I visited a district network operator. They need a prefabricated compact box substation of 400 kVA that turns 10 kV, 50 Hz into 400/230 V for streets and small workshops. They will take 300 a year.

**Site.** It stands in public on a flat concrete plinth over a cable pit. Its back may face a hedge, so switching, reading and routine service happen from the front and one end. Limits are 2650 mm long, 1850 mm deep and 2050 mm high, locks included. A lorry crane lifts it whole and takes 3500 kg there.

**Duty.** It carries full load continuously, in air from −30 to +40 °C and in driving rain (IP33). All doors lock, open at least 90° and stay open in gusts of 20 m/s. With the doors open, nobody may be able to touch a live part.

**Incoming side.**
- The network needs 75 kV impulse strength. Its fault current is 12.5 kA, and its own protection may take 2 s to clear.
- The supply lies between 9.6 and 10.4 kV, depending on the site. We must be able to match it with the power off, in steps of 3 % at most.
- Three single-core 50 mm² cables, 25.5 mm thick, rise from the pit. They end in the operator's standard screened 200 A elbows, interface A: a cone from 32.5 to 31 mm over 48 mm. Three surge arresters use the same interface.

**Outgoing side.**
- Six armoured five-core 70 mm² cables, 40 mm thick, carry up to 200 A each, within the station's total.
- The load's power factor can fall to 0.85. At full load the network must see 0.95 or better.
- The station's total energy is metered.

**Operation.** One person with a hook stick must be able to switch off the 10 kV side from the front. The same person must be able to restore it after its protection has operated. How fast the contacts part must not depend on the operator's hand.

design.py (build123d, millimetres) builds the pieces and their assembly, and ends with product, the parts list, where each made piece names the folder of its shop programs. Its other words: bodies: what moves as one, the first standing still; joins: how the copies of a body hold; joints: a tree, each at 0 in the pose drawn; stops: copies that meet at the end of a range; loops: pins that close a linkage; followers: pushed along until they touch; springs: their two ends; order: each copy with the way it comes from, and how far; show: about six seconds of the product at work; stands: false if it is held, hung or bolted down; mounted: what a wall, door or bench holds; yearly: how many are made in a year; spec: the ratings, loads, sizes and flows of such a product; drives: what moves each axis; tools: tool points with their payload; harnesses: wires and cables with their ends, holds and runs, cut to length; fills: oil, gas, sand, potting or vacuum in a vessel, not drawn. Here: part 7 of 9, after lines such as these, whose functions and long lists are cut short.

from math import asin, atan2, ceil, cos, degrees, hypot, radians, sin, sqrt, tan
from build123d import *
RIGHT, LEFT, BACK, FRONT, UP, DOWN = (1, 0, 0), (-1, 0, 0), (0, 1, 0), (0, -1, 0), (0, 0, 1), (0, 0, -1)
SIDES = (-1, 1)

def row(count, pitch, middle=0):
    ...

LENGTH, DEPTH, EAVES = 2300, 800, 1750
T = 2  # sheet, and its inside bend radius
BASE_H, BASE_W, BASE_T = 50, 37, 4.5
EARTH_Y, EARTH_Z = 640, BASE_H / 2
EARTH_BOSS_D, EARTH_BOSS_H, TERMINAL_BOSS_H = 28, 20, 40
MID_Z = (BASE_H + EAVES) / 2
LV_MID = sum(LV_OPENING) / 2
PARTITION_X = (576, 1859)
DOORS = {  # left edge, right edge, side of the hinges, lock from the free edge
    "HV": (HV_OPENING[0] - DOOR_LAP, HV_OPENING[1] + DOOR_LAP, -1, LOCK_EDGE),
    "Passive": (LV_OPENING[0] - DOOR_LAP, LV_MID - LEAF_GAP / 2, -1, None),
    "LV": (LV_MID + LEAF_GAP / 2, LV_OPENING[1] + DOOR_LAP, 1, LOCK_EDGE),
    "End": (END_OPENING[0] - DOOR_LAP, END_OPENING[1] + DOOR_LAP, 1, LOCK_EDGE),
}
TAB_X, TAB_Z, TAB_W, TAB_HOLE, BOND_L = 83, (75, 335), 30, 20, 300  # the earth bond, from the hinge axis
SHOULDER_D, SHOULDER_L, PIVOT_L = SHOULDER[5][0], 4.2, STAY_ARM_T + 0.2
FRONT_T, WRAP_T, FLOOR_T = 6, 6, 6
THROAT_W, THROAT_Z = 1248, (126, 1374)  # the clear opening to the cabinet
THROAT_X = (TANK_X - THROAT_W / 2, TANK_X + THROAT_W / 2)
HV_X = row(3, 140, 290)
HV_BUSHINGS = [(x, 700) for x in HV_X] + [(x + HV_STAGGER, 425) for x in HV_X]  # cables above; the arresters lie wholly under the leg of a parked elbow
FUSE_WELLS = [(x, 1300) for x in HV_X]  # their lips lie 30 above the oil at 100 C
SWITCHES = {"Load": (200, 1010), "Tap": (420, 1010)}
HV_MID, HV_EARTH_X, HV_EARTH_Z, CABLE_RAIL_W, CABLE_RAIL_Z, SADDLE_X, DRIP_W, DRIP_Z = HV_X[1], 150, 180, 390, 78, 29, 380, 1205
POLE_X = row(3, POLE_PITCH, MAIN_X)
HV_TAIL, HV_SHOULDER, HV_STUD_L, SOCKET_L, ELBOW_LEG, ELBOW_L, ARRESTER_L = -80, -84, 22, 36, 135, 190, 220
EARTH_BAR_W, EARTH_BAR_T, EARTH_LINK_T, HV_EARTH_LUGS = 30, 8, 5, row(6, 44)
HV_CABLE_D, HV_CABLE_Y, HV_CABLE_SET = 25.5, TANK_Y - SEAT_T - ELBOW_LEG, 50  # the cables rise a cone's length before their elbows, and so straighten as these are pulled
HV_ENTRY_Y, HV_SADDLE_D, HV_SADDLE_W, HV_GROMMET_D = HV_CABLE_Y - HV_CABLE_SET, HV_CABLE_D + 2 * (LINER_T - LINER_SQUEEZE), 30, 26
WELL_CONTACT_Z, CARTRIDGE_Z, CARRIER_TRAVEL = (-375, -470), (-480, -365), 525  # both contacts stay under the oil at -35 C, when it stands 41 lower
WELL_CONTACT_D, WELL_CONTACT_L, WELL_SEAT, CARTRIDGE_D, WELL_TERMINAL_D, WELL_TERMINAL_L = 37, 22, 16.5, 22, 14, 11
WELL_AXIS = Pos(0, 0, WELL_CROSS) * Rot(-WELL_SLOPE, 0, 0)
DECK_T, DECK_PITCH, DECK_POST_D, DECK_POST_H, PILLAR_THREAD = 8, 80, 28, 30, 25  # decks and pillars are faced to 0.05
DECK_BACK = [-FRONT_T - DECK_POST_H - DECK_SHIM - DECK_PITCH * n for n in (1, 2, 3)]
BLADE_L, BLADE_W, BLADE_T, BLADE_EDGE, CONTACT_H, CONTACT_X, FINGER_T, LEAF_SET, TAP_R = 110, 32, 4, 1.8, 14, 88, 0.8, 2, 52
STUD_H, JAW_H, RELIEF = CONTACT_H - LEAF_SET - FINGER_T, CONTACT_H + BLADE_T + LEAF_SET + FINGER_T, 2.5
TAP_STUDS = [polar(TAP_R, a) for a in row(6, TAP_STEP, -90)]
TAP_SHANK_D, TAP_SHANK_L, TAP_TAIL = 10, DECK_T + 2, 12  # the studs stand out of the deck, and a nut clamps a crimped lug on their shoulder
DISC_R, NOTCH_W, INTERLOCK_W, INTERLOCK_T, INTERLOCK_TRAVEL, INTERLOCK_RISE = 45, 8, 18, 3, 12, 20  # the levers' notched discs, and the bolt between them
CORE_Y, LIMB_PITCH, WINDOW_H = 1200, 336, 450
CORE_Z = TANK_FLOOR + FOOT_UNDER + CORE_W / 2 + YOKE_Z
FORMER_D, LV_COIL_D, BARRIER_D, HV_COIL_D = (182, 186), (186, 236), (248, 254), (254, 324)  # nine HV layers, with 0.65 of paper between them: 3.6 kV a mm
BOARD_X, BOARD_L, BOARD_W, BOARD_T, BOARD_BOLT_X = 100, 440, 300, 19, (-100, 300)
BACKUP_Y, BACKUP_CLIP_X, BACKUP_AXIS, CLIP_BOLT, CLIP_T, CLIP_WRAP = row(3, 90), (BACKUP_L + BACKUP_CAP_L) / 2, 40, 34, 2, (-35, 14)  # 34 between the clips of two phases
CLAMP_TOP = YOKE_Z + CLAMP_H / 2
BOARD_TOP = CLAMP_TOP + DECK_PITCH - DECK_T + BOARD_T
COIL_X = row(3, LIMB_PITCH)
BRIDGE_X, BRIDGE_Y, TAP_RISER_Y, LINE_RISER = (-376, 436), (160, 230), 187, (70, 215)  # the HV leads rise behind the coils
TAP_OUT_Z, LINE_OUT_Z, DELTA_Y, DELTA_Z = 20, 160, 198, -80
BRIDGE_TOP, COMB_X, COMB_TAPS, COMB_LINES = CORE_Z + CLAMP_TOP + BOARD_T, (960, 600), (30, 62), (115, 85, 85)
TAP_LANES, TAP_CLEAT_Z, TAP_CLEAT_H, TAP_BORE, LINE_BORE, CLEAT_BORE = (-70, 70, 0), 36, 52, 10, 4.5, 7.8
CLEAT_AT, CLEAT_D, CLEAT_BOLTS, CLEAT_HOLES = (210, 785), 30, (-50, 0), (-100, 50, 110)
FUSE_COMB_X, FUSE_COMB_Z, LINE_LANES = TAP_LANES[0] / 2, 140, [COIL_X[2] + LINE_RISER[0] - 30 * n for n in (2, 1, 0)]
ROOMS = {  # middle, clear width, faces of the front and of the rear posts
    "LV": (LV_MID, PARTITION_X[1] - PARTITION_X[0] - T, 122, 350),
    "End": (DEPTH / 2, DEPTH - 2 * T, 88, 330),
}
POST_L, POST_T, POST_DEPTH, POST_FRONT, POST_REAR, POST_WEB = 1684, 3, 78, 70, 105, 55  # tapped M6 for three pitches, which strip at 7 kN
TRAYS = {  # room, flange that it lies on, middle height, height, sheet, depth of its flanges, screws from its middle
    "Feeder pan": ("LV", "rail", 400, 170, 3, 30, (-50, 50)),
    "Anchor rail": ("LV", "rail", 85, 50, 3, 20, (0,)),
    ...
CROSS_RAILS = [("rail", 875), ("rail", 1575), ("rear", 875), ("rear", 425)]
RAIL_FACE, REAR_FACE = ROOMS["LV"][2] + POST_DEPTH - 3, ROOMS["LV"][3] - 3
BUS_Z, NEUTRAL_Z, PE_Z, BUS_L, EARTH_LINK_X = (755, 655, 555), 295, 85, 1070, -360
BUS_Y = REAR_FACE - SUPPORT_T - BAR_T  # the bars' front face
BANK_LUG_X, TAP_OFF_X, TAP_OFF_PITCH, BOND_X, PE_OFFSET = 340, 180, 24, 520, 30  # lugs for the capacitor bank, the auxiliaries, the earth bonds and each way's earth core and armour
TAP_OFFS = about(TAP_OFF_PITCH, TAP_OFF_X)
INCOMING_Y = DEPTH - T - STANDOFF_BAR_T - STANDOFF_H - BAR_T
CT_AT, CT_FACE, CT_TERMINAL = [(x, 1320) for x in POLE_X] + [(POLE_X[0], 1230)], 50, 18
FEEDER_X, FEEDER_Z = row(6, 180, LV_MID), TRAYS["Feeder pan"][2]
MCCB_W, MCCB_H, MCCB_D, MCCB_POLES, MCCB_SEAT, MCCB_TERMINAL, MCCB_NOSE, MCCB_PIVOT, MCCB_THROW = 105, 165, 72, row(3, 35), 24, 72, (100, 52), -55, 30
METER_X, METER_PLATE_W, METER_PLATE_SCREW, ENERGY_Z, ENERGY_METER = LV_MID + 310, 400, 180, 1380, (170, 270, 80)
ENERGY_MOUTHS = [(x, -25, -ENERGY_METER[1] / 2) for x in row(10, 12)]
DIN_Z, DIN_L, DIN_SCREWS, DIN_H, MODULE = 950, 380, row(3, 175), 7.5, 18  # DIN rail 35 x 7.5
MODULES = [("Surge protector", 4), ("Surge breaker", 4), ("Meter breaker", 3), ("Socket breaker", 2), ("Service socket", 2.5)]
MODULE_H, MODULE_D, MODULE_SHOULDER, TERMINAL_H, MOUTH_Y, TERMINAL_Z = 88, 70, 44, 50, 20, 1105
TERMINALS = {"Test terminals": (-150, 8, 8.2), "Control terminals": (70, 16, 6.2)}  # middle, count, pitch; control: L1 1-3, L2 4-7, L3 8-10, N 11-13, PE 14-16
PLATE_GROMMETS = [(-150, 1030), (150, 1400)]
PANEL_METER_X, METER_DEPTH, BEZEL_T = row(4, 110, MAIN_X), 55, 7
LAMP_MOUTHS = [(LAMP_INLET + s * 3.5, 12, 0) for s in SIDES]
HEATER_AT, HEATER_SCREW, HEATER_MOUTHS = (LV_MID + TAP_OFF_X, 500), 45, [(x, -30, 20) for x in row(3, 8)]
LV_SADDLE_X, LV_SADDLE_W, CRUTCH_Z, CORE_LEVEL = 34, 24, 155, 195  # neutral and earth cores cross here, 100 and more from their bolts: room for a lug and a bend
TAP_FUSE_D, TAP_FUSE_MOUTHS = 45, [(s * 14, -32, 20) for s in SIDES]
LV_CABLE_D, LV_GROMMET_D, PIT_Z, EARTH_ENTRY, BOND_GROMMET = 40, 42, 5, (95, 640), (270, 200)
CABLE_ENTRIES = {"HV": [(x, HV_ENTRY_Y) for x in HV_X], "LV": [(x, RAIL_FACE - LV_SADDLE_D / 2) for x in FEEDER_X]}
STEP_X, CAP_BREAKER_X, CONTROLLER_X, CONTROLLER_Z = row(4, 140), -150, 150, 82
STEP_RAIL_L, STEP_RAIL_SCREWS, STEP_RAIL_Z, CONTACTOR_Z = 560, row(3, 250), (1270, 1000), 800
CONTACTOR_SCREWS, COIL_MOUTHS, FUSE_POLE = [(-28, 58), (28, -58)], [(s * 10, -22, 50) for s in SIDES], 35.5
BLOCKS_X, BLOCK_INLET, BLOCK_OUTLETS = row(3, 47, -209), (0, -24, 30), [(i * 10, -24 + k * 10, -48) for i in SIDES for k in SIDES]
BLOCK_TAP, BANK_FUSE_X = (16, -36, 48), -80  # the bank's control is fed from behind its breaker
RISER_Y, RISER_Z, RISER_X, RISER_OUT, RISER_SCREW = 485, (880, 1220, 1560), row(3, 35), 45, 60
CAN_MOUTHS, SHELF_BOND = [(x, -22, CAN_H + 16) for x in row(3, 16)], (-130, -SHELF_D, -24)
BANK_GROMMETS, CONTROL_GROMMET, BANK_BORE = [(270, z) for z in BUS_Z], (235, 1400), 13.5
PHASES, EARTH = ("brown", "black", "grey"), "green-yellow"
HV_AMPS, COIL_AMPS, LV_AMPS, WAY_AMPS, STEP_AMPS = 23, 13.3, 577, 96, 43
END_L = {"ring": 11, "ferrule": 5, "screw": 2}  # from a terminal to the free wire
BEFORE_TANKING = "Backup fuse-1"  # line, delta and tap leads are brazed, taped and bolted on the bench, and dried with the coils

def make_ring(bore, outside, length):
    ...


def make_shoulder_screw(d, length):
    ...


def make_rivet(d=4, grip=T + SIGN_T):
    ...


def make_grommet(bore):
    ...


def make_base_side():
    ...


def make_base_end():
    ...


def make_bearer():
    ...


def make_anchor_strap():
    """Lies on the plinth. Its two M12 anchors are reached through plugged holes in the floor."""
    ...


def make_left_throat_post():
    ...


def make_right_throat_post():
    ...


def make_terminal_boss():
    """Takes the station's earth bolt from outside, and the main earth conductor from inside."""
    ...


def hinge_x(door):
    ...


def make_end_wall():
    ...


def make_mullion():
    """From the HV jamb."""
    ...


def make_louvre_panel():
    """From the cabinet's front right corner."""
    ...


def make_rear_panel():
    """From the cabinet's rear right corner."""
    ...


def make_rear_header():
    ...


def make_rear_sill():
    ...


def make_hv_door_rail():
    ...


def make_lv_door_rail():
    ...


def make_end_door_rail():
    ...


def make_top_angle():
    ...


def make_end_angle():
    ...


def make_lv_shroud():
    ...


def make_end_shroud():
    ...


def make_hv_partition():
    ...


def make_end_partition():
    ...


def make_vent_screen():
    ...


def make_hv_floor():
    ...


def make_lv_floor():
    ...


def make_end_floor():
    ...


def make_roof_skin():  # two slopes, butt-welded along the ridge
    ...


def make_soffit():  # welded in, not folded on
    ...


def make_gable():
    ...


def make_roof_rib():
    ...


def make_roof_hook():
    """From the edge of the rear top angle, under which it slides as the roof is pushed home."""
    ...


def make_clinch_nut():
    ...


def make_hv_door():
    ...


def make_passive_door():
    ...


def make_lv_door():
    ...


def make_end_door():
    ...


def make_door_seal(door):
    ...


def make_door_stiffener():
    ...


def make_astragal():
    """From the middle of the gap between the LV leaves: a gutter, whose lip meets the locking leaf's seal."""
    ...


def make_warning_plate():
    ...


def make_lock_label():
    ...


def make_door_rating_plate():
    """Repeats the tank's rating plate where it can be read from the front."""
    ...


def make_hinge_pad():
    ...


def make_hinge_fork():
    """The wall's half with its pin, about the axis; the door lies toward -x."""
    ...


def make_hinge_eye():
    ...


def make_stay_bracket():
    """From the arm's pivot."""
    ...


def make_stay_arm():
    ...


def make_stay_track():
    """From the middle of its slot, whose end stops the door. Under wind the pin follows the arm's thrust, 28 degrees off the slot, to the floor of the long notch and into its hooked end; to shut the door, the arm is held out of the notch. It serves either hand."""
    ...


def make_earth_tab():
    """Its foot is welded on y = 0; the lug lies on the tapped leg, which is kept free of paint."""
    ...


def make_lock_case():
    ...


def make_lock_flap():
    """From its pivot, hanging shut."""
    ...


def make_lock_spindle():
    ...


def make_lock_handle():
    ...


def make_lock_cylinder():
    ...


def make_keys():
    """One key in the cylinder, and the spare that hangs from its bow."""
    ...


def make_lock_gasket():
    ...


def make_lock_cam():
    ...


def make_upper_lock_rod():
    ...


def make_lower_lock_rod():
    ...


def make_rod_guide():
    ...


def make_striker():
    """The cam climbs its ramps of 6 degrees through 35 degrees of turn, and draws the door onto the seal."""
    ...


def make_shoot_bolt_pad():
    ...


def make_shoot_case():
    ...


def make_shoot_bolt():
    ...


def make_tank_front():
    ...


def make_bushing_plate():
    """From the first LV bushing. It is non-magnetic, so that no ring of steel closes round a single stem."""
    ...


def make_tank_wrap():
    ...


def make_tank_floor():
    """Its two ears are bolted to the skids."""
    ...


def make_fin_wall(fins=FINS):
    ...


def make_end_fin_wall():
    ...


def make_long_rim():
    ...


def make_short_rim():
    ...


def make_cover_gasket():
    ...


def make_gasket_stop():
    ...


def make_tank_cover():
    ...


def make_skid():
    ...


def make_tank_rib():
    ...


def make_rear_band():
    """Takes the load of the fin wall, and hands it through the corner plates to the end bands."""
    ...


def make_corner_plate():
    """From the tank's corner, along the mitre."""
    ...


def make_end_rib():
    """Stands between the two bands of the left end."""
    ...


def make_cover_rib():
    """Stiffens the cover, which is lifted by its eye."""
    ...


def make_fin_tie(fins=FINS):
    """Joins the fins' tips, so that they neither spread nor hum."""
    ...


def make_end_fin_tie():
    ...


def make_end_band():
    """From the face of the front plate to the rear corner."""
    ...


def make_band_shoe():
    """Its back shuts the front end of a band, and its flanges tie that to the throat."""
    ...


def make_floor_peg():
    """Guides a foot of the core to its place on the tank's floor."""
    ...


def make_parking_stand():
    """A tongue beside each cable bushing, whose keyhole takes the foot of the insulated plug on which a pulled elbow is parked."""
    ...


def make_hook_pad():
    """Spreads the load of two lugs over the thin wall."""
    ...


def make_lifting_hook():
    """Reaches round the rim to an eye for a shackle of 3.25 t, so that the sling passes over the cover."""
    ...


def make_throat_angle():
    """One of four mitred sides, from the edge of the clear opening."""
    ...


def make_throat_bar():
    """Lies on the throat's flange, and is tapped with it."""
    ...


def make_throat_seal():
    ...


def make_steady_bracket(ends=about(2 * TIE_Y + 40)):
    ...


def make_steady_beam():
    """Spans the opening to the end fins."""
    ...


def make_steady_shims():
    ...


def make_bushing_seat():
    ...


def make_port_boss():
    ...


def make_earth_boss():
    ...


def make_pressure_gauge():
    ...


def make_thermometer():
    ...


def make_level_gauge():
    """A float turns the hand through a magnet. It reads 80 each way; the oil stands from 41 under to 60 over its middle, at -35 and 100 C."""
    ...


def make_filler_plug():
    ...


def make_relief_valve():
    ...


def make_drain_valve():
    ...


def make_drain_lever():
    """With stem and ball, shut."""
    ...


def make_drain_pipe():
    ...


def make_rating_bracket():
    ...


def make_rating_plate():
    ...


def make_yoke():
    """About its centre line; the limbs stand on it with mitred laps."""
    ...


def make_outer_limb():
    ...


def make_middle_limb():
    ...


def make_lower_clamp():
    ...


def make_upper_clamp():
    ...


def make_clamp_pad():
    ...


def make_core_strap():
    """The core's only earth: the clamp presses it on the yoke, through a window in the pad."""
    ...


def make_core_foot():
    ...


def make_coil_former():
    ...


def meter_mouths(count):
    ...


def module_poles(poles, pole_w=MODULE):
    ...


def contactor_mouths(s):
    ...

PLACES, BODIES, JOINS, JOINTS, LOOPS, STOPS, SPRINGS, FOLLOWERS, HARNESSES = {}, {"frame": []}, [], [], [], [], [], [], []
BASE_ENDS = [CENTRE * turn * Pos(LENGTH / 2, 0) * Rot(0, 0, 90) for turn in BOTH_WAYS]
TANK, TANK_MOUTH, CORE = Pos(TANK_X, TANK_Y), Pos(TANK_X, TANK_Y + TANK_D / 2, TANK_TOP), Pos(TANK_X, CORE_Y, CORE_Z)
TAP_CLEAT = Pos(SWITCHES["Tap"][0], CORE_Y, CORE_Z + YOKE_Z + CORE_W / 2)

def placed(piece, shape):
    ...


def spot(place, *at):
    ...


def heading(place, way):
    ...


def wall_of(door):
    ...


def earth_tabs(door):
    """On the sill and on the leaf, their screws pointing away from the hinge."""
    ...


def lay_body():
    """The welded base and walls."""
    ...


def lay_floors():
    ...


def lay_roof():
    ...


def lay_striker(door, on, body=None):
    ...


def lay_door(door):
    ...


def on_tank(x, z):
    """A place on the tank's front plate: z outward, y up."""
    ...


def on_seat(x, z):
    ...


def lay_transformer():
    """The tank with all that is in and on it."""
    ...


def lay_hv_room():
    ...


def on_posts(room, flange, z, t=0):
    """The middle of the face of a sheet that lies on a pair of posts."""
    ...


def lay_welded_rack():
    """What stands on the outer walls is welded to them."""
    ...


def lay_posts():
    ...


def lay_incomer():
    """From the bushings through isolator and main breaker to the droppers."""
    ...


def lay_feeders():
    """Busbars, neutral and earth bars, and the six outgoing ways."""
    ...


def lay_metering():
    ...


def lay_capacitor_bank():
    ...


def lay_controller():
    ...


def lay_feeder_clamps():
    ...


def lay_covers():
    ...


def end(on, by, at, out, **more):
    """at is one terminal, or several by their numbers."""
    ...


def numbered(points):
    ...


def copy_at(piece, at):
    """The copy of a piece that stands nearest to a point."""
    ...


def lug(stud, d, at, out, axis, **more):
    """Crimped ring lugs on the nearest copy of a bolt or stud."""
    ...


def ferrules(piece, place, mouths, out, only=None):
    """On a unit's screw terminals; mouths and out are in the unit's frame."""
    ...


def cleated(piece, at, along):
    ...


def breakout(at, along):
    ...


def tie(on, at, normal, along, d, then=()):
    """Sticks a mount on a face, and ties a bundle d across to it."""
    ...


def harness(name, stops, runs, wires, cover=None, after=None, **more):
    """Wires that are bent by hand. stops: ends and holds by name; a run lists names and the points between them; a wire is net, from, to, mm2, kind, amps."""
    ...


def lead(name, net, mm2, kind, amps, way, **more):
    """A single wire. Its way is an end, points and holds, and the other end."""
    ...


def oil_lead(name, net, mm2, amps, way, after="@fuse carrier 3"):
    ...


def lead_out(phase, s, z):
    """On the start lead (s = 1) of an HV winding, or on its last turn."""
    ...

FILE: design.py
def wire_hv_phase(n):
    """Under oil: from the bushings through load switch, bayonet fuse and backup fuse to a corner of the delta."""
    name = "ABC"[n]
    cable, arrester = (spot(on_seat(*HV_BUSHINGS[k]), 0, 0, HV_SHOULDER) for k in (n, n + 3))
    empty_tank = copy_at("Combi nut M8", spot(on_seat(*HV_BUSHINGS[-1]), 0, 0, HV_SHOULDER))
    slant = (Vector(arrester) - Vector(cable)).normalized()
    oil_lead(f"Bushing link {name}", f"HV {name}", 25, HV_AMPS, [lug("HV conductor", 8, cable, slant, BACK), lug("HV conductor", 8, arrester, -slant, BACK)], empty_tank)

    inlet, outlet = (spot(on_tank(*SWITCHES["Load"]), s * CONTACT_X, 0, DECK_BACK[2 - n] - JAW_H) for s in SIDES)
    x, y, _ = cleat = spot(on_tank(*CLEAT_AT), CLEAT_HOLES[n], 0, -FRONT_T - DECK_POST_H - CLEAT_D / 2)
    toward = Vector(*[(-0.6, 0, 0.8), (-0.6, 0, 0.8), (-0.96, 0, 0.28)][n])
    below, above = [Vector(cable) + toward * (30, 30, 45)[n], (x, y, CLEAT_AT[1] - 32)], [(x, y, CLEAT_AT[1] + 40), *[(x, 1020, 890)] * (n == 0), (*inlet[:2], (890, 925, 960)[n])]
    oil_lead(f"Switch lead {name}", f"HV {name}", 25, HV_AMPS, [
        lug("HV conductor", 8, cable, toward, BACK, fitted_in_place=True), *below, cleated("Lead cleat", cleat, UP), *above, lug("Bolt M8x45", 8, inlet, DOWN, BACK, after=f"@load deck {3 - n}"),
    ], empty_tank)

    upper, lower = (spot(on_seat(*FUSE_WELLS[n]) * WELL_AXIS, WELL_SEAT + WELL_TERMINAL_L, 0, z) for z in WELL_CONTACT_Z)
    way = [(*outlet[:2], (1065, 1095, 1105)[n]), (*upper[:2], 1105)]
    oil_lead(f"Bayonet lead {name}", f"{name} switched", 25, HV_AMPS, [lug("Bolt M8x45", 8, outlet, UP, BACK), *way, lug("Combi bolt M6x16", 6, upper, DOWN, RIGHT)])

    fed, fused = (spot(CORE, BOARD_X + s * (BACKUP_CLIP_X + CLIP_BOLT), BACKUP_Y[2 - n], BOARD_TOP + CLIP_T) for s in SIDES)
    x, y, z = comb = spot(TAP_CLEAT, FUSE_COMB_X, BACKUP_Y[2 - n], FUSE_COMB_Z)
    held, drop = [(x - 60, y, z), cleated("Fuse comb", comb, RIGHT), (x + 35, y, z)], fed[0] - 55
    way = [(*lower[:2], lower[2] - 45), *held * (n < 2), (drop, *fed[1:])]
    oil_lead(f"Backup lead {name}", f"{name} fused", 25, HV_AMPS, [lug("Combi bolt M6x16", 6, lower, DOWN, RIGHT), *way, lug("Bolt M8x35", 8, fed, LEFT, UP)])

    start, riser = lead_out(n, 1, LINE_OUT_Z), spot(CORE, COIL_X[n] + LINE_RISER[0], LINE_RISER[1], CLAMP_TOP + BOARD_T / 2)
    turn, y, high = comb = spot(PLACES["Line comb"][0], LINE_LANES[n], BOARD_T / 2, COMB_LINES[n])
    across = [(turn, riser[1], high), *[cleated("Lead comb", (x, riser[1], high), LEFT) for x in COMB_X if x > riser[0]]] * (n < 2)
    oil_lead(f"Line lead {name}", f"Delta {name}", 6, HV_AMPS, [
        lug("Bolt M8x35", 8, fused, RIGHT, UP), (turn, *fused[1:]), (turn, y - 40, high), cleated("Line comb", comb, BACK),
        *across, (*riser[:2], high), cleated("Lead bridge", riser, DOWN), (*riser[:2], start["at"][2]), start,
    ], BEFORE_TANKING)

    ends, y = (lead_out((n + 1) % 3, -1, LINE_OUT_Z - 25), lead_out(n, 1, LINE_OUT_Z - 25)), CORE_Y + DELTA_Y
    (left, _, z), (right, _, _) = (stop["at"] for stop in ends)
    low = [(left, y, CORE_Z + DELTA_Z), *[cleated("Lead block", spot(CORE, x, DELTA_Y, DELTA_Z), RIGHT) for x in COIL_X], (right, y, CORE_Z + DELTA_Z)] * (n == 2)
    oil_lead(f"Delta link {name}", f"Delta {name}", 6, COIL_AMPS, [ends[0], (left, y, z), *low, (right, y, z), ends[1]], BEFORE_TANKING)


def wire_taps(n):
    """Six leads from the break in a winding to the studs of its deck; the two that the wiper bridges carry the current."""
    name, deck = "ABC"[n], on_tank(*SWITCHES["Tap"]) * Pos(0, 0, DECK_BACK[n] + TAP_SHANK_L)
    x, y, _ = riser = spot(CORE, COIL_X[n], TAP_RISER_Y, CLAMP_TOP + BOARD_T / 2)
    lane, _, low = cleat = spot(TAP_CLEAT, TAP_LANES[n], 0, TAP_CLEAT_Z)
    studs, front, high = numbered(spot(deck, *stud, 0) for stud in TAP_STUDS), deck.position.Y, BRIDGE_TOP + COMB_TAPS[n // 2]
    combs = {f"comb {k + 1}": cleated("Lead comb", (at, y, high), LEFT) for k, at in enumerate(COMB_X) if at < x}
    stops = {
        "coil": end(f"HV winding-{n + 1}", "weld", spot(CORE, COIL_X[n], HV_COIL_D[1] / 2, TAP_OUT_Z), BACK, row=list(UP), pitch=6),
        "bridge": cleated("Lead bridge", riser, UP), **combs, "cleat": cleated("Tap cleat", cleat, FRONT), "fan": breakout((lane, front + 30, low), FRONT),
        **{f"stud{k}": lug("Tap stud", 6, at, DOWN, FRONT, fitted_in_place=True) for k, at in studs.items()},
    }
    trunk = ["coil", (x, y, CORE_Z + TAP_OUT_Z), "bridge", (x, y, high), *combs, *[(lane, y, high)] * (n > 0), (lane, CORE_Y + 70, low), "cleat", "fan"]
    tails = [["fan", (lane, front - 2, low), (at[0], front - 2, low + 18), f"stud{k}"] for k, at in studs.items()]
    wires = [(f"{name} tap {k}", f"coil.{k}", f"stud{k}.1", 4, "PTFE brown", COIL_AMPS * (k in (3, 4))) for k in studs]
    harness(f"Tap leads {name}", stops, [trunk, *tails], wires, "brown sleeve", BEFORE_TANKING)


def wire_hv_room():
    """The network's cables, the earths of their screens and of the arresters, and the main earth conductors."""
    bar, y = on_tank(HV_MID, HV_EARTH_Z) * Pos(0, 0, EARTH_BOSS_H + EARTH_BAR_T), HV_CABLE_Y
    for n, (name, x) in enumerate(zip("ABC", HV_X)):
        elbow, foot = f"Elbow-{n + 1}", HV_BUSHINGS[n][1] - ELBOW_L
        HARNESSES.append({
            "name": f"HV cable {name}", "after": elbow,
            "ends": {"elbow": end(elbow, "screw", (x, y, foot), DOWN, fitted_in_place=True), "pit": {"by": "open", "at": [x, HV_ENTRY_Y, PIT_Z], "out": list(UP)}},  # a crimped lug takes the probe's thread
            "holds": {"saddle": {**cleated("HV cable liner", (x, HV_ENTRY_Y, CABLE_RAIL_Z), DOWN), "after": f"Cable saddle-{n + 1}"}},
            "runs": [["elbow", ceil(hypot(foot - END_L["screw"] - CABLE_RAIL_Z, HV_CABLE_SET)) + 1, "saddle", CABLE_RAIL_Z - PIT_Z, "pit"]],
            "cables": [{"kind": "1x50 screened 12 kV XLPE cable", "d": HV_CABLE_D, "from": "pit", "to": "elbow", "cores": [[f"HV {name}", "1", "1", "red", HV_AMPS]]}],
        })
        screen, drain = (spot(bar, at, 0, 0) for at in HV_EARTH_LUGS[2 * n:2 * n + 2])
        stud = spot(on_seat(*HV_BUSHINGS[n + 3]), 0, -ARRESTER_L - 10, ELBOW_LEG)
        lead(f"Screen earth {name}", "PE", 16, EARTH, 0, [end(elbow, "lead", (x, y + 18, foot + 15), BACK), (x, y + 70, foot + 15), (x, y + 70, 280), (*screen[:2], 280), lug("Combi bolt M8x12", 8, screen, UP, FRONT)])
        lead(f"Arrester earth {name}", "PE", 16, EARTH, 0, [end(f"Arrester-{n + 1}", "lead", stud, DOWN), (*stud[:2], HV_EARTH_Z - 40), (*drain[:2], HV_EARTH_Z - 40), lug("Combi bolt M8x12", 8, drain, DOWN, FRONT)])
    left, right = (lug("Combi bolt M12x25", 12, spot(bar, s * HV_EARTH_X, 0, 0), DOWN, FRONT) for s in SIDES)
    boss, low = spot(BASE_ENDS[1], EARTH_Y - DEPTH / 2, BASE_T + TERMINAL_BOSS_H, EARTH_Z), THROAT_Z[0] + 7
    lead("Main earth", "PE", 50, EARTH, 0, [
        left, (*left["at"][:2], low), (*EARTH_ENTRY, low), (*EARTH_ENTRY, EARTH_Z), tie("HV floor-1", (EARTH_ENTRY[0], 450, BASE_H), DOWN, FRONT, 12),
        (boss[0] + 6, 250, EARTH_Z), lug("Combi bolt M12x20", 12, boss, BACK, RIGHT, after=copy_at("Combi bolt M12x20", boss)),
    ])
    (y, z), lv = BOND_GROMMET, spot(on_posts("LV", "rear", PE_Z), -BOND_X, -EARTH_BAR_T, 0)
    lead("Earth bond", "PE", 50, EARTH, 0, [
        right, (*right["at"][:2], low), (535, 770, low), (535, 700, low), (490, 610, BASE_H + 13), tie("HV floor-1", (490, 560, BASE_H + T), UP, FRONT, 12), tie("HV floor-1", (490, 340, BASE_H + T), UP, FRONT, 12),
        (490, y, BASE_H + 13), (490, y, z), (640, y, z), (*lv[:2], z), lug("Combi bolt M8x12", 8, lv, UP, FRONT),
    ])


def wire_feeder(n):
    """An outgoing cable, clamped to the anchor rail and stripped above it. There a tail is soldered to its steel tapes, and earths them on a bolt of its own."""
    (x, y), top = CABLE_ENTRIES["LV"][n], TRAYS["Anchor rail"][2]
    neutral, (armour, earth) = (x, BUS_Y, NEUTRAL_Z), (spot(on_posts("LV", "rear", PE_Z), x - LV_MID + s * PE_OFFSET, -EARTH_BAR_T, 0) for s in SIDES)
    stops = {
        "pit": {"by": "open", "at": [x, y, PIT_Z], "out": list(UP)}, "crutch": {"by": "strip", **breakout((x, y, CRUTCH_Z), UP)},
        "anchor": {"by": f"LV cable liner-{n + 1}", "after": f"Armour clamp-{n + 1}", **breakout((x, y, top), UP)},
        "breaker": lug("Combi bolt M8x12", 8, numbered((x + pole, RAIL_FACE - MCCB_SEAT, FEEDER_Z - MCCB_TERMINAL) for pole in MCCB_POLES), DOWN, FRONT),
        "n": lug("Combi bolt M8x16", 8, neutral, DOWN, FRONT), "pe": lug("Combi bolt M8x12", 8, earth, UP, FRONT), "armour": lug("Combi bolt M8x12", 8, armour, UP, FRONT),
    }
    cores = [*[(f"Way {n + 1} L{k + 1}", f"breaker.{k + 1}", 70, colour, WAY_AMPS) for k, colour in enumerate(PHASES)], ("N", "n.1", 70, "blue", 0), ("PE", "pe.1", 70, EARTH, 0), ("PE", "armour.1", 16, EARTH, 0)]
    tails = [["crutch", (x, y, CORE_LEVEL), (*at[:2], CORE_LEVEL), key] for key, at in (("n", neutral), ("pe", earth), ("armour", armour))]
    harness(
        f"Outgoing cable {n + 1}", stops, [["pit", "anchor", "crutch"], ["crutch", "breaker"], *tails], [(net, f"crutch.{k}", *rest) for k, (net, *rest) in enumerate(cores, 1)],
        cables=[{
            "kind": "5x70 black steel-tape XLPE cable", "d": LV_CABLE_D, "from": "pit", "to": "crutch",
            "cores": [[net, str(k), str(k), f"{colour} {mm2} mm2", amps] for k, (net, _, mm2, colour, amps) in enumerate(cores, 1)],
        }],
    )


def module_end(piece, s, only=None):
    """The upper (s = 1) or lower terminals of a device on the meter plate's rails."""
    middles, high = (row(*TERMINALS[piece][1:]), TERMINAL_H) if piece in TERMINALS else (module_poles(dict(MODULES)[piece]), MODULE_H)
    return ferrules(piece, PLACES[piece][0], [(x, -MOUTH_Y, s * high / 2) for x in middles], (0, 0, s), only)


def bank_fuse_end(s):
    return ferrules("Bank control fuse", PLACES["Bank control fuse"][0], [(x, -MOUTH_Y, s * MODULE_H / 2) for x in module_poles(3)], (0, 0, s))


def plate_tie(u, z, along, d):
    return tie("Meter plate-1", (METER_X + u, RAIL_FACE - T, z), FRONT, along, d)

def wire_auxiliaries():
    """From the fuses on the bars to the surge, meter and socket breakers, and on to protector, control terminals, socket and heater."""
    x, y, z, front, side = LV_MID + TAP_OFF_X, 250, 820, RAIL_FACE - T - DIN_H - MOUTH_Y, METER_X + 165
    bars, mouths = {"n": (BUS_Y, NEUTRAL_Z), "pe": (ROOMS["LV"][3] - EARTH_BAR_T, PE_Z)}, BUS_Y + TAP_FUSE_MOUTHS[0][1]
    stops = {
        **{key: lug("Combi bolt M6x16", 6, numbered((LV_MID + at, *bar) for at in TAP_OFFS), UP, FRONT) for key, bar in bars.items()},
        **{f"l{k}": ferrules("Busbar fuse", place, TAP_FUSE_MOUTHS, UP) for k, place in enumerate(PLACES["Busbar fuse"], 1)},
        "heater": ferrules("Heater", PLACES["Heater"][0], HEATER_MOUTHS, FRONT), "protector": module_end("Surge protector", -1, [4]),
        "surge": module_end("Surge breaker", -1), "meter": module_end("Meter breaker", -1), "strip": module_end("Control terminals", -1, [11, 12, 14, 15, 16]),
        "rcd": module_end("Socket breaker", -1), "socket": module_end("Service socket", -1),
        "foot": breakout((x, 338, 250), UP), "rear": tie("Cross rail-1", (x, REAR_FACE, 425), FRONT, UP, 14), **{f"at l{k + 1}": breakout((x, y, BUS_Z[k] + 95), UP) for k in (1, 2)},
        "under": tie("Cross rail-4", (x, RAIL_FACE + 22, z + 15), DOWN, FRONT, 20),
        **{key: breakout((METER_X + u, front, z), RIGHT) for key, u in (("first", -90), ("second", 0), ("third", 80))}, "side": plate_tie(side - METER_X, 1000, UP, 9),
    }
    runs = [
        ["pe", "foot", "rear", (x, 335, 470), (x, y, 500), "at l3", "at l2", (x, y, z), "under", (x, front, z), "first", "second", "third", (side, front, z), (side, front, 965), "side"],
        ["side", (side, front + 16, 1045), (stops["strip"]["at"][0], front + 12, 1045), "strip"], ["heater", (x, 390, stops["heater"]["at"][2]), (x, 390, 160), (x, 338, 210), "foot"],
        ["n", (x, BUS_Y - 4, 335), (x, 335, 385), "rear"], ["l1", (x, mouths, z), "under"], *[[f"l{k + 1}", (x, mouths, BUS_Z[k] + 42), (x, y, BUS_Z[k] + 65), f"at l{k + 1}"] for k in (1, 2)],
        *[[hold, (stops[key]["at"][0], front, z), key] for hold, key in (("first", "surge"), ("second", "meter"), ("second", "rcd"), ("third", "socket"))],
        ["under", (x, front, z), (stops["protector"]["at"][0], front, z + 35), "protector"],
    ]
    phases = list(enumerate(PHASES, 1))
    service = (("Service L", PHASES[2]), ("Service N", "blue"))
    harness("Auxiliary feed", stops, runs, [
        *[(f"Surge feed L{k}", f"l{k}.1", f"surge.{k}", 10, colour, 0) for k, colour in phases], ("N", "n.1", "surge.4", 10, "blue", 0), ("PE", "pe.1", "protector.4", 16, EARTH, 0),
        *[(f"Auxiliary L{k}", f"l{k}.2", f"meter.{k}", 2.5, colour, 1) for k, colour in phases], ("Auxiliary L3", "l3.2", "rcd.1", 2.5, PHASES[2], 10),
        ("N", "n.2", "strip.11", 2.5, "blue", 10), ("N", "strip.12", "rcd.2", 2.5, "blue", 10), ("PE", "pe.2", "strip.14", 2.5, EARTH, 0), ("PE", "strip.15", "socket.3", 1.5, EARTH, 0),
        *[(net, f"socket.{k}", f"heater.{k}", 1.5, colour, 0.5) for k, (net, colour) in enumerate(service, 1)], ("PE", "strip.16", "heater.3", 1.5, EARTH, 0),
    ], "ties")
    for name, pieces, high, wires in (
        ("Surge links", ("Surge breaker", "Surge protector"), 95, [(f"Surge {net}", 10, colour, 0) for net, colour in zip(("L1", "L2", "L3", "N"), (*PHASES, "blue"))]),
        ("Socket links", ("Socket breaker", "Service socket"), 72, [(net, 1.5, colour, 10) for net, colour in service]),
    ):
        ends = {key: module_end(piece, 1, range(1, len(wires) + 1)) for key, piece in zip(("breaker", "load"), pieces)}
        arch = [(*stop["at"][:2], DIN_Z + high) for stop in ends.values()]
        harness(name, ends, [["breaker", *arch, "load"]], [(net, f"breaker.{k}", f"load.{k}", *rest) for k, (net, *rest) in enumerate(wires, 1)])
    pins = (1, 4, 8)
    ends = {"unit": module_end("Meter breaker", 1), "strip": module_end("Control terminals", -1, pins)}
    harness("Control links", ends, [["unit", "strip"]], [(f"Control L{k}", f"unit.{k}", f"strip.{pins[k - 1]}", 1.5, colour, 1) for k, colour in phases])


def wire_current_transformers():
    """Both ends of each secondary go to the test terminals, which short and earth them."""
    y, z, wall, rail = INCOMING_Y - CT_FACE - 3, (CT_AT[0][1] + CT_AT[-1][1]) / 2, THROAT_X[1] + 76, CROSS_RAILS[2][1] + TRAYS["Cross rail"][3] / 2
    (u, high), test = PLATE_GROMMETS[0], module_end("Test terminals", -1)
    stops = {
        **{f"ct{n + 1}": lug("Current transformer", 4, numbered((x + s * CT_TERMINAL, INCOMING_Y - CT_FACE, at) for s in SIDES), DOWN if at > z else UP, FRONT) for n, (x, at) in enumerate(CT_AT)},
        **{f"pole {n + 1}": breakout((x + 45, y, z), RIGHT) for n, x in enumerate(POLE_X)}, "test": test,
        **{key: tie("Rear panel-1", (wall, DEPTH - T, at), FRONT, DOWN, 13, [[0, -50, 0], [0, 0, EAVES]]) for key, at in (("upper", 1170), ("lower", 965))}, "rail": tie("Cross rail-2", (wall, REAR_FACE + 28, rail), UP, FRONT, 13),
    }
    runs = [
        *[[f"ct{n + 1}", (x, y, z), f"pole {POLE_X.index(x) + 1}"] for n, (x, _) in enumerate(CT_AT)],
        ["pole 1", "pole 2", "pole 3", (wall, y, z), (wall, DEPTH - 13.5, z), "upper", "lower", (wall, DEPTH - 13.5, rail + 11.5), "rail", (wall, 330, rail + 11.5), (METER_X + u, 250, high), (*test["at"][:2], high), "test"],
    ]
    harness("Transformer loom", stops, runs, [(f"CT{n + 1} S{k}", f"ct{n + 1}.{k}", f"test.{2 * n + k}", 2.5, PHASES[n % 3], 5) for n in range(4) for k in (1, 2)], "grey spiral")


def wire_instruments():
    """From the terminals to energy meter, panel meters and lamp, and through the partition to the controller and its contactors."""
    left, right, level, top = METER_X - 150, METER_X + 150, 1200, CROSS_RAILS[1][1] + TRAYS["Cross rail"][3] / 2
    y, behind, (side, high), steps = RAIL_FACE - T - 13, RAIL_FACE + 25, CONTROL_GROMMET, on_posts("End", "rear", 0, TRAYS["Step plate"][4])
    dials = {"volts": ("Voltmeter", 0), **{f"amps{n + 1}": ("Ammeter", n) for n in range(3)}}
    stops = {
        "test": module_end("Test terminals", 1), "strip": module_end("Control terminals", 1, [1, 2, 4, 5, 6, 8, 11, 12, 13]), "fuse": bank_fuse_end(-1),
        "meter": ferrules("Energy meter", PLACES["Energy meter"][0], ENERGY_MOUTHS, DOWN), "lamp": ferrules("Lamp", PLACES["Lamp"][0], LAMP_MOUTHS, BACK),
        **{key: ferrules(piece, PLACES[piece][n], meter_mouths(2), BACK) for key, (piece, n) in dials.items()},
        "controller": ferrules("Controller", PLACES["Controller"][0], meter_mouths(9), BACK),
        **{f"coil{n + 1}": ferrules("Contactor", place, COIL_MOUTHS, UP) for n, place in enumerate(PLACES["Contactor"])},
        "left": plate_tie(-115, level, RIGHT, 14), "middle": plate_tie(-45, level, RIGHT, 14), "fork": breakout((METER_X + TERMINALS["Control terminals"][0], RAIL_FACE - T - DIN_H - MOUTH_Y, level - 28), UP),
        "top": plate_tie(-150, 1500, UP, 14), "right": plate_tie(150, 1290, UP, 10), "post": tie(copy_at("Front post", (PARTITION_X[1], 0, MID_Z)), (1775, RAIL_FACE + 2 * POST_T, high), BACK, RIGHT, 10),
        **{f"at {key}": tie("Cross rail-3", (x + 45, behind, top), UP, LEFT, 12) for key, x in zip(dials, PANEL_METER_X)},
        "edge": tie("Step plate-1", spot(steps, 0, 14, TRAYS["Step plate"][2] + TRAYS["Step plate"][3] / 2), UP, BACK, 10), "side": tie("Step plate-1", spot(steps, -290, 0, 1200), RIGHT, DOWN, 8, [[0, 100, 0], [500, 0, 0]]),
        **{f"at coil{n + 1}": tie("Step plate-1", spot(steps, x - 45, 0, CONTACTOR_Z + 95), RIGHT, BACK, 8) for n, x in enumerate(STEP_X)},
    }
    corner, back = stops["edge"]["at"], stops["controller"]["at"]
    runs = [
        ["test", (*stops["test"]["at"][:2], level), "left", "middle", (stops["fork"]["at"][0] - 40, y, level), (*stops["fork"]["at"][:2], level), "fork", "strip"],
        ["left", (left, y, level), "top", (left, y, top + 11), (left - 50, behind, top + 11), *[f"at {key}" for key in list(dials)[::-1]]], ["top", (left, y, stops["lamp"]["at"][2]), "lamp"],
        *[[f"at {key}", (x, behind, top + 11), (x, behind, stops[key]["at"][2]), key] for key, x in zip(dials, PANEL_METER_X)],
        ["middle", (*stops["meter"]["at"][:2], level), "meter"], ["fork", (*stops["fork"]["at"][:2], level), (right, y + 3, level), "right"],
        ["right", (right, y - 5, high), (right, RAIL_FACE + 18, high), "post", (PARTITION_X[1], side - 8, high), (corner[0], side + 20, high), (corner[0], side + 110, corner[2]), "edge"],
        ["fuse", *[spot(steps, x, -DIN_H - MOUTH_Y, z) for x, z in ((BANK_FUSE_X, 1195), (-35, 1195), (-35, corner[2]))], spot(steps, -35, 14, corner[2]), "edge"],
        ["edge", (corner[0], back[1], corner[2]), (corner[0] + 100, *back[1:]), "controller"],
        ["edge", spot(steps, -260, 14, corner[2]), spot(steps, -290, -14, corner[2]), "side", spot(steps, -290, -9, CONTACTOR_Z + 95), *[f"at coil{n}" for n in (1, 2, 3, 4)]],
        *[[f"at coil{n}", (*stops[f"coil{n}"]["at"][:2], CONTACTOR_Z + 95), f"coil{n}"] for n in (1, 2, 3, 4)],
    ]
    wires = [(f"CT4 S{k}", f"test.{6 + k}", f"controller.{k}", 2.5, PHASES[0], 5) for k in (1, 2)]
    for n, colour in enumerate(PHASES):  # each current passes the energy meter and then its ammeter
        loop = ((f"CT{n + 1} S1", f"test.{2 * n + 1}", f"meter.{3 * n + 1}"), (f"CT{n + 1} link", f"meter.{3 * n + 3}", f"amps{n + 1}.1"), (f"CT{n + 1} S2", f"amps{n + 1}.2", f"test.{2 * n + 2}"))
        wires += [(*wire, 2.5, colour, 5) for wire in loop]
    for net, colour, first, loads in (
        ("Control L1", PHASES[0], 1, ("meter.2", "volts.1")), ("Control L2", PHASES[1], 4, ("meter.5", "volts.2", "lamp.1")),
        ("Control L3", PHASES[2], 8, ("meter.8",)), ("N", "blue", 11, ("meter.10", "lamp.2", "coil1.2")),
    ):
        wires += [(net, f"strip.{first + k}", load, 1.5, colour, 0.2) for k, load in enumerate(loads)]
    wires += [(f"Bank control L{k}", f"fuse.{k}", f"controller.{pin}", 1.5, PHASES[k - 1], 0.4) for k, pin in enumerate((5, 3, 4), 1)]
    wires += [(f"Step {n}", f"controller.{5 + n}", f"coil{n}.1", 1.5, "red", 0.1) for n in (1, 2, 3, 4)] + [("N", f"coil{n}.2", f"coil{n + 1}.2", 1.5, "blue", 0.2) for n in (1, 2, 3)]
    harness("Control loom", stops, runs, wires, "grey spiral")


def wire_capacitor_bank():
    """From the busbars through breaker and distribution blocks to fuse, contactor and capacitor of each step."""
    breaker, blocks, fuses, contactors = PLACES["Breaker case"][-1], *(PLACES[piece] for piece in ("Distribution block", "Step fuse", "Contactor"))
    plate, level = on_posts("End", "rear", 0, TRAYS["Step plate"][4]), sum(STEP_RAIL_Z) / 2 + 10

    def fuse_end(n, s, only=None):
        return ferrules("Step fuse", fuses[n], [(x, -MOUTH_Y, s * MODULE_H / 2) for x in only or row(3, FUSE_POLE)], (0, 0, s))

    def straight(name, net, colour, upper, lower):
        lead(name, net, 16, f"silicone {colour}", STEP_AMPS, [upper, Vector(upper["at"]) - (0, 0, 28), Vector(lower["at"]) + (0, 0, 28), lower])

    for k, colour in enumerate(PHASES):
        (y, z), x = BANK_GROMMETS[k], LV_MID + BANK_LUG_X
        cleats = [spot(place, RISER_X[k], 0, RISER_OUT) for place in PLACES["Riser cleat"]]
        line, load = (spot(breaker, MCCB_POLES[k], -MCCB_SEAT, s * MCCB_TERMINAL) for s in (1, -1))
        inlet = ferrules("Distribution block", blocks[k], [BLOCK_INLET], UP)
        lead(f"Bank feed L{k + 1}", f"L{k + 1}", 70, f"silicone {colour}", 4 * STEP_AMPS, [
            lug("Combi bolt M10x22", 10, (x, BUS_Y, z), RIGHT, FRONT), (x + 35, BUS_Y - 7, z), (x + 85, y, z), cleated("Bank grommet", (PARTITION_X[1], y, z), RIGHT),
            (cleats[0][0], y, z), (*cleats[0][:2], RISER_Z[0] - 65 - 30 * k),
            *[cleated("Riser cleat", at, UP) for at in cleats], (*cleats[0][:2], line[2] + 65), (*line[:2], line[2] + 65), lug("Combi bolt M8x12", 8, line, UP, RIGHT, fitted_in_place=True),
        ])
        lead(f"Bank link L{k + 1}", f"Bank L{k + 1}", 70, f"silicone {colour}", 4 * STEP_AMPS, [lug("Combi bolt M8x12", 8, load, DOWN, RIGHT), (*load[:2], 1370), (*inlet["at"][:2], 1370), inlet])
        pole = [row(3, FUSE_POLE)[k]]
        straight(f"First step L{k + 1}", f"Bank L{k + 1}", colour, ferrules("Distribution block", blocks[k], BLOCK_OUTLETS, DOWN, [1]), fuse_end(0, 1, pole))
        for n, contactor in enumerate(contactors):
            straight(f"Step {n + 1} link L{k + 1}", f"Step {n + 1} L{k + 1}", colour, fuse_end(n, -1, pole), ferrules("Contactor", contactor, contactor_mouths(1)[k:k + 1], UP))
    stops = {
        **{f"block{k + 1}": ferrules("Distribution block", place, BLOCK_OUTLETS, DOWN, [2, 3, 4]) for k, place in enumerate(blocks)}, **{f"fuse{n + 1}": fuse_end(n, 1) for n in (1, 2, 3)},
        "at2": breakout(spot(plate, STEP_X[1] - 45, -DIN_H - MOUTH_Y, level), BACK),
        **{f"at{n + 1}": tie("Step plate-1", spot(plate, STEP_X[n] - 70, 0, level), RIGHT, BACK, d) for n, d in ((2, 22), (3, 16))},
    }
    runs = [["at2", "at3", "at4"], *[[key, (stops[hold]["at"][0], stops[key]["at"][1], level), hold] for key, hold in (*[(f"block{k}", "at2") for k in (1, 2, 3)], *[(f"fuse{n}", f"at{n}") for n in (2, 3, 4)])]]
    harness("Step loom", stops, runs, [(f"Bank L{k}", f"block{k}.{n}", f"fuse{n}.{k}", 16, f"silicone {PHASES[k - 1]}", STEP_AMPS) for k in (1, 2, 3) for n in (2, 3, 4)], "ties")
    ends = {**{f"block{k}": ferrules("Distribution block", place, [BLOCK_TAP], UP) for k, place in enumerate(blocks, 1)}, "fuse": bank_fuse_end(1)}
    arch = spot(plate, BANK_FUSE_X - 40, -DIN_H - 50, STEP_RAIL_Z[0] + 76)
    runs = [[key, (*stop["at"][:2], arch[2]), "arch"] for key, stop in ends.items()]
    harness("Bank control feed", {**ends, "arch": breakout(arch, BACK)}, runs, [(f"Bank L{k}", f"block{k}.1", f"fuse.{k}", 2.5, f"silicone {PHASES[k - 1]}", 0.4) for k in (1, 2, 3)])
    for n, (contactor, can) in enumerate(zip(contactors, PLACES["Capacitor"]), 1):
        ends = {"contactor": ferrules("Contactor", contactor, contactor_mouths(-1), DOWN), "can": ferrules("Capacitor", can, CAN_MOUTHS, FRONT)}
        (x, y, z), (near, _, low) = (stop["at"] for stop in ends.values())
        wires = [(f"Can {n} L{k}", f"contactor.{k}", f"can.{k}", 16, f"silicone {PHASES[k - 1]}", STEP_AMPS) for k in (1, 2, 3)]
        harness(f"Capacitor tails {n}", ends, [["contactor", (x, y, z - 50), (near + 55, y, low + 60), (near + 55, y, low), "can"]], wires, "ties")
    (y, z), bar, shelf = BOND_GROMMET, spot(on_posts("LV", "rear", PE_Z), BOND_X, -EARTH_BAR_T, 0), spot(PLACES["Capacitor shelf"][0], *SHELF_BOND)
    lead("Bank earth", "PE", 35, EARTH, 0, [lug("Combi bolt M8x12", 8, bar, UP, FRONT), (*bar[:2], z), (1810, y, z), (*shelf[:2], z), lug("Bolt M8x20", 8, shelf, DOWN, RIGHT)])


def wire_door(door):
    """A flexible bond along the hinge, from the sill to the leaf."""
    sill, leaf = (place * Pos(0, TAB_HOLE) for place in earth_tabs(door))
    slack = spot(wall_of(door), hinge_x(door) - DOORS[door][2] * (TAB_X + 10), 50, sum(TAB_Z) / 2)
    HARNESSES.append({
        "name": f"{door} door bond", "ends": {key: lug("Combi bolt M6x12", 6, spot(place, 0, 0, 0), out, heading(place, UP)) for key, place, out in (("sill", sill, UP), ("leaf", leaf, DOWN))},
        "runs": [["sill", BOND_L, slack, "leaf"]], "wires": [["PE", "sill.1", "leaf.1", f"6 mm2 flex {EARTH}", 0]],
    })


ORDER = [
    *lay_body(), lay_striker("HV", "Mullion-1"), lay_striker("End", "Louvre panel-1"), *lay_welded_rack(),
    *lay_floors(), *lay_posts(), *lay_transformer(), *lay_hv_room(),
    *lay_incomer(), *lay_feeders(), *lay_metering(), *lay_capacitor_bank(),
]
for limb in range(3):
    wire_hv_phase(limb)
    wire_taps(limb)
wire_hv_room()
wire_current_transformers()
wire_auxiliaries()
wire_capacitor_bank()
ORDER += lay_controller()
wire_instruments()
for outgoing in range(len(FEEDER_X)):
    wire_feeder(outgoing)
ORDER += [*lay_feeder_clamps(), *lay_covers(), *[s for door in DOORS for s in lay_door(door)], *lay_roof()]
for hung in DOORS:
    wire_door(hung)


if __name__ == "__main__":
    assembly = Compound(children=[
        *placed("Base side", make_base_side()),  # Base side
        *placed("Base end", make_base_end()),  # Base end
        *placed("Bearer", make_bearer()),  # Bearer
        *placed("Anchor strap", make_anchor_strap()),  # Anchor strap
        *placed("Terminal boss", make_terminal_boss()),  # Terminal boss
        *placed("Earth boss", make_earth_boss()),  # Earth boss
        *placed("End wall", make_end_wall()),  # End wall
        *placed("Mullion", make_mullion()),  # Mullion
        *placed("Louvre panel", make_louvre_panel()),  # Louvre panel
        *placed("Rear panel", make_rear_panel()),  # Rear panel
        *placed("Rear header", make_rear_header()),  # Rear header
        *placed("Rear sill", make_rear_sill()),  # Rear sill
        *placed("HV door rail", make_hv_door_rail()),  # HV door rail
        *placed("LV door rail", make_lv_door_rail()),  # LV door rail
        *placed("End door rail", make_end_door_rail()),  # End door rail
        *placed("Top angle", make_top_angle()),  # Top angle
        *placed("End angle", make_end_angle()),  # End angle
        *placed("LV shroud", make_lv_shroud()),  # LV shroud
        *placed("End shroud", make_end_shroud()),  # End shroud
        *placed("Left throat post", make_left_throat_post()),  # Left throat post
        *placed("Right throat post", make_right_throat_post()),  # Right throat post
        *placed("HV partition", make_hv_partition()),  # HV partition
        *placed("End partition", make_end_partition()),  # End partition
        *placed("Vent screen", make_vent_screen()),  # Vent screen
        *placed("HV floor", make_hv_floor()),  # HV floor
        *placed("LV floor", make_lv_floor()),  # LV floor
        *placed("End floor", make_end_floor()),  # End floor
        *placed("HV grommet", make_grommet(HV_GROMMET_D)),  # HV grommet
        *placed("LV grommet", make_grommet(LV_GROMMET_D)),  # LV grommet
        *placed("Earth grommet", make_grommet(12)),  # Earth grommet
        *placed("Blind grommet", make_grommet(0)),  # Blind grommet
        *placed("Bank grommet", make_grommet(BANK_BORE)),  # Bank grommet
        *placed("Roof skin", make_roof_skin()),  # Roof skin
        *placed("Soffit", make_soffit()),  # Soffit
        *placed("Gable", make_gable()),  # Gable
        *placed("Roof rib", make_roof_rib()),  # Roof rib
        *placed("Roof hook", make_roof_hook()),  # Roof hook
        *placed("HV door", make_hv_door()),  # HV door
        *placed("Passive door", make_passive_door()),  # Passive door
        *placed("LV door", make_lv_door()),  # LV door
        *placed("End door", make_end_door()),  # End door
        *placed("Door stiffener", make_door_stiffener()),  # Door stiffener
        *placed("Astragal", make_astragal()),  # Astragal
        *placed("HV door seal", make_door_seal("HV")),  # HV door seal
        *placed("Passive door seal", make_door_seal("Passive")),  # Passive door seal
        *placed("LV door seal", make_door_seal("LV")),  # LV door seal
        *placed("End door seal", make_door_seal("End")),  # End door seal
        *placed("Warning plate", make_warning_plate()),  # Warning plate
        *placed("Lock label", make_lock_label()),  # Lock label
        *placed("Door rating plate", make_door_rating_plate()),  # Door rating plate
        *placed("Hinge pad", make_hinge_pad()),  # Hinge pad
        *placed("Hinge fork", make_hinge_fork()),  # Hinge fork
        *placed("Hinge eye", make_hinge_eye()),  # Hinge eye
        *placed("Stay bracket", make_stay_bracket()),  # Stay bracket
        *placed("Stay arm", make_stay_arm()),  # Stay arm
        *placed("Stay track", make_stay_track()),  # Stay track
        *placed("Earth tab", make_earth_tab()),  # Earth tab
        *placed("Lock case", make_lock_case()),  # Lock case
        *placed("Lock flap", make_lock_flap()),  # Lock flap
        *placed("Lock spindle", make_lock_spindle()),  # Lock spindle
        *placed("Lock handle", make_lock_handle()),  # Lock handle
        *placed("Lock cylinder", make_lock_cylinder()),  # Lock cylinder
        *placed("Keys", make_keys()),  # Keys
        *placed("Lock gasket", make_lock_gasket()),  # Lock gasket
        *placed("Lock cam", make_lock_cam()),  # Lock cam
        *placed("Upper lock rod", make_upper_lock_rod()),  # Upper lock rod
        *placed("Lower lock rod", make_lower_lock_rod()),  # Lower lock rod
        *placed("Rod guide", make_rod_guide()),  # Rod guide
        *placed("Striker", make_striker()),  # Striker
        *placed("Shoot bolt pad", make_shoot_bolt_pad()),  # Shoot bolt pad
        *placed("Shoot bolt case", make_shoot_case()),  # Shoot bolt case
        *placed("Shoot bolt", make_shoot_bolt()),  # Shoot bolt
        *placed("Shoulder screw", make_shoulder_screw(5, SHOULDER_L)),  # Shoulder screw
        *placed("Stay pivot screw", make_shoulder_screw(6, PIVOT_L)),  # Stay pivot screw
        *placed("Stay slide screw", make_shoulder_screw(6, SHOULDER_L)),  # Stay slide screw
        *placed("Wave washer", make_ring(8.4, 15, 0.7)),  # Wave washer
        *placed("Interlock washer", make_ring(7.4, 12, SHOULDER_L - INTERLOCK_T)),  # Interlock washer
        *placed("Clinch nut M6", make_clinch_nut()),  # Clinch nut M6
        *placed("Rivet 4x3", make_rivet()),  # Rivet 4x3
        *placed("Tank front", make_tank_front()),  # Tank front
        *placed("Bushing plate", make_bushing_plate()),  # Bushing plate
        *placed("Tank wrap", make_tank_wrap()),  # Tank wrap
        *placed("Tank floor", make_tank_floor()),  # Tank floor
        *placed("Fin wall", make_fin_wall()),  # Fin wall
        *placed("End fin wall", make_end_fin_wall()),  # End fin wall
        *placed("Long rim", make_long_rim()),  # Long rim
        *placed("Short rim", make_short_rim()),  # Short rim
        *placed("Gasket stop", make_gasket_stop()),  # Gasket stop
        *placed("Cover gasket", make_cover_gasket()),  # Cover gasket
        *placed("Tank cover", make_tank_cover()),  # Tank cover
        *placed("Skid", make_skid()),  # Skid
        *placed("Tank rib", make_tank_rib()),  # Tank rib
        *placed("End rib", make_end_rib()),  # End rib
        *placed("End band", make_end_band()),  # End band
        *placed("Rear band", make_rear_band()),  # Rear band
        *placed("Corner plate", make_corner_plate()),  # Corner plate
        *placed("Band shoe", make_band_shoe()),  # Band shoe
        *placed("Cover rib", make_cover_rib()),  # Cover rib
        *placed("Fin tie", make_fin_tie()),  # Fin tie
        *placed("End fin tie", make_end_fin_tie()),  # End fin tie
        *placed("Floor peg", make_floor_peg()),  # Floor peg
        *placed("Parking stand", make_parking_stand()),  # Parking stand
        *placed("Hook pad", make_hook_pad()),  # Hook pad
        *placed("Lifting hook", make_lifting_hook()),  # Lifting hook
        *placed("Throat angle", make_throat_angle()),  # Throat angle
        *placed("Throat bar", make_throat_bar()),  # Throat bar
        *placed("Throat seal", make_throat_seal()),  # Throat seal
        *placed("Steady bracket", make_steady_bracket()),  # Steady bracket
        *placed("Steady beam", make_steady_beam()),  # Steady beam
        *placed("Steady shims", make_steady_shims()),  # Steady shims
        *placed("Bushing seat", make_bushing_seat()),  # Bushing seat
        *placed("Port boss", make_port_boss()),  # Port boss
        *placed("Pressure gauge", make_pressure_gauge()),  # Pressure gauge
        *placed("Thermometer", make_thermometer()),  # Thermometer
        *placed("Level gauge", make_level_gauge()),  # Level gauge
        *placed("Relief valve", make_relief_valve()),  # Relief valve
        *placed("Filler plug", make_filler_plug()),  # Filler plug
        *placed("Drain valve", make_drain_valve()),  # Drain valve
        *placed("Drain lever", make_drain_lever()),  # Drain lever
        *placed("Drain pipe", make_drain_pipe()),  # Drain pipe
        *placed("Rating bracket", make_rating_bracket()),  # Rating bracket
        *placed("Rating plate", make_rating_plate()),  # Rating plate
        *placed("Yoke", make_yoke()),  # Yoke
        *placed("Outer limb", make_outer_limb()),  # Outer limb
        *placed("Middle limb", make_middle_limb()),  # Middle limb
        *placed("Lower clamp", make_lower_clamp()),  # Lower clamp
        *placed("Upper clamp", make_upper_clamp()),  # Upper clamp
        *placed("Clamp pad", make_clamp_pad()),  # Clamp pad
        *placed("Core strap", make_core_strap()),  # Core strap
        *placed("Core foot", make_core_foot()),  # Core foot
        *placed("Coil former", make_coil_former()),  # Coil former
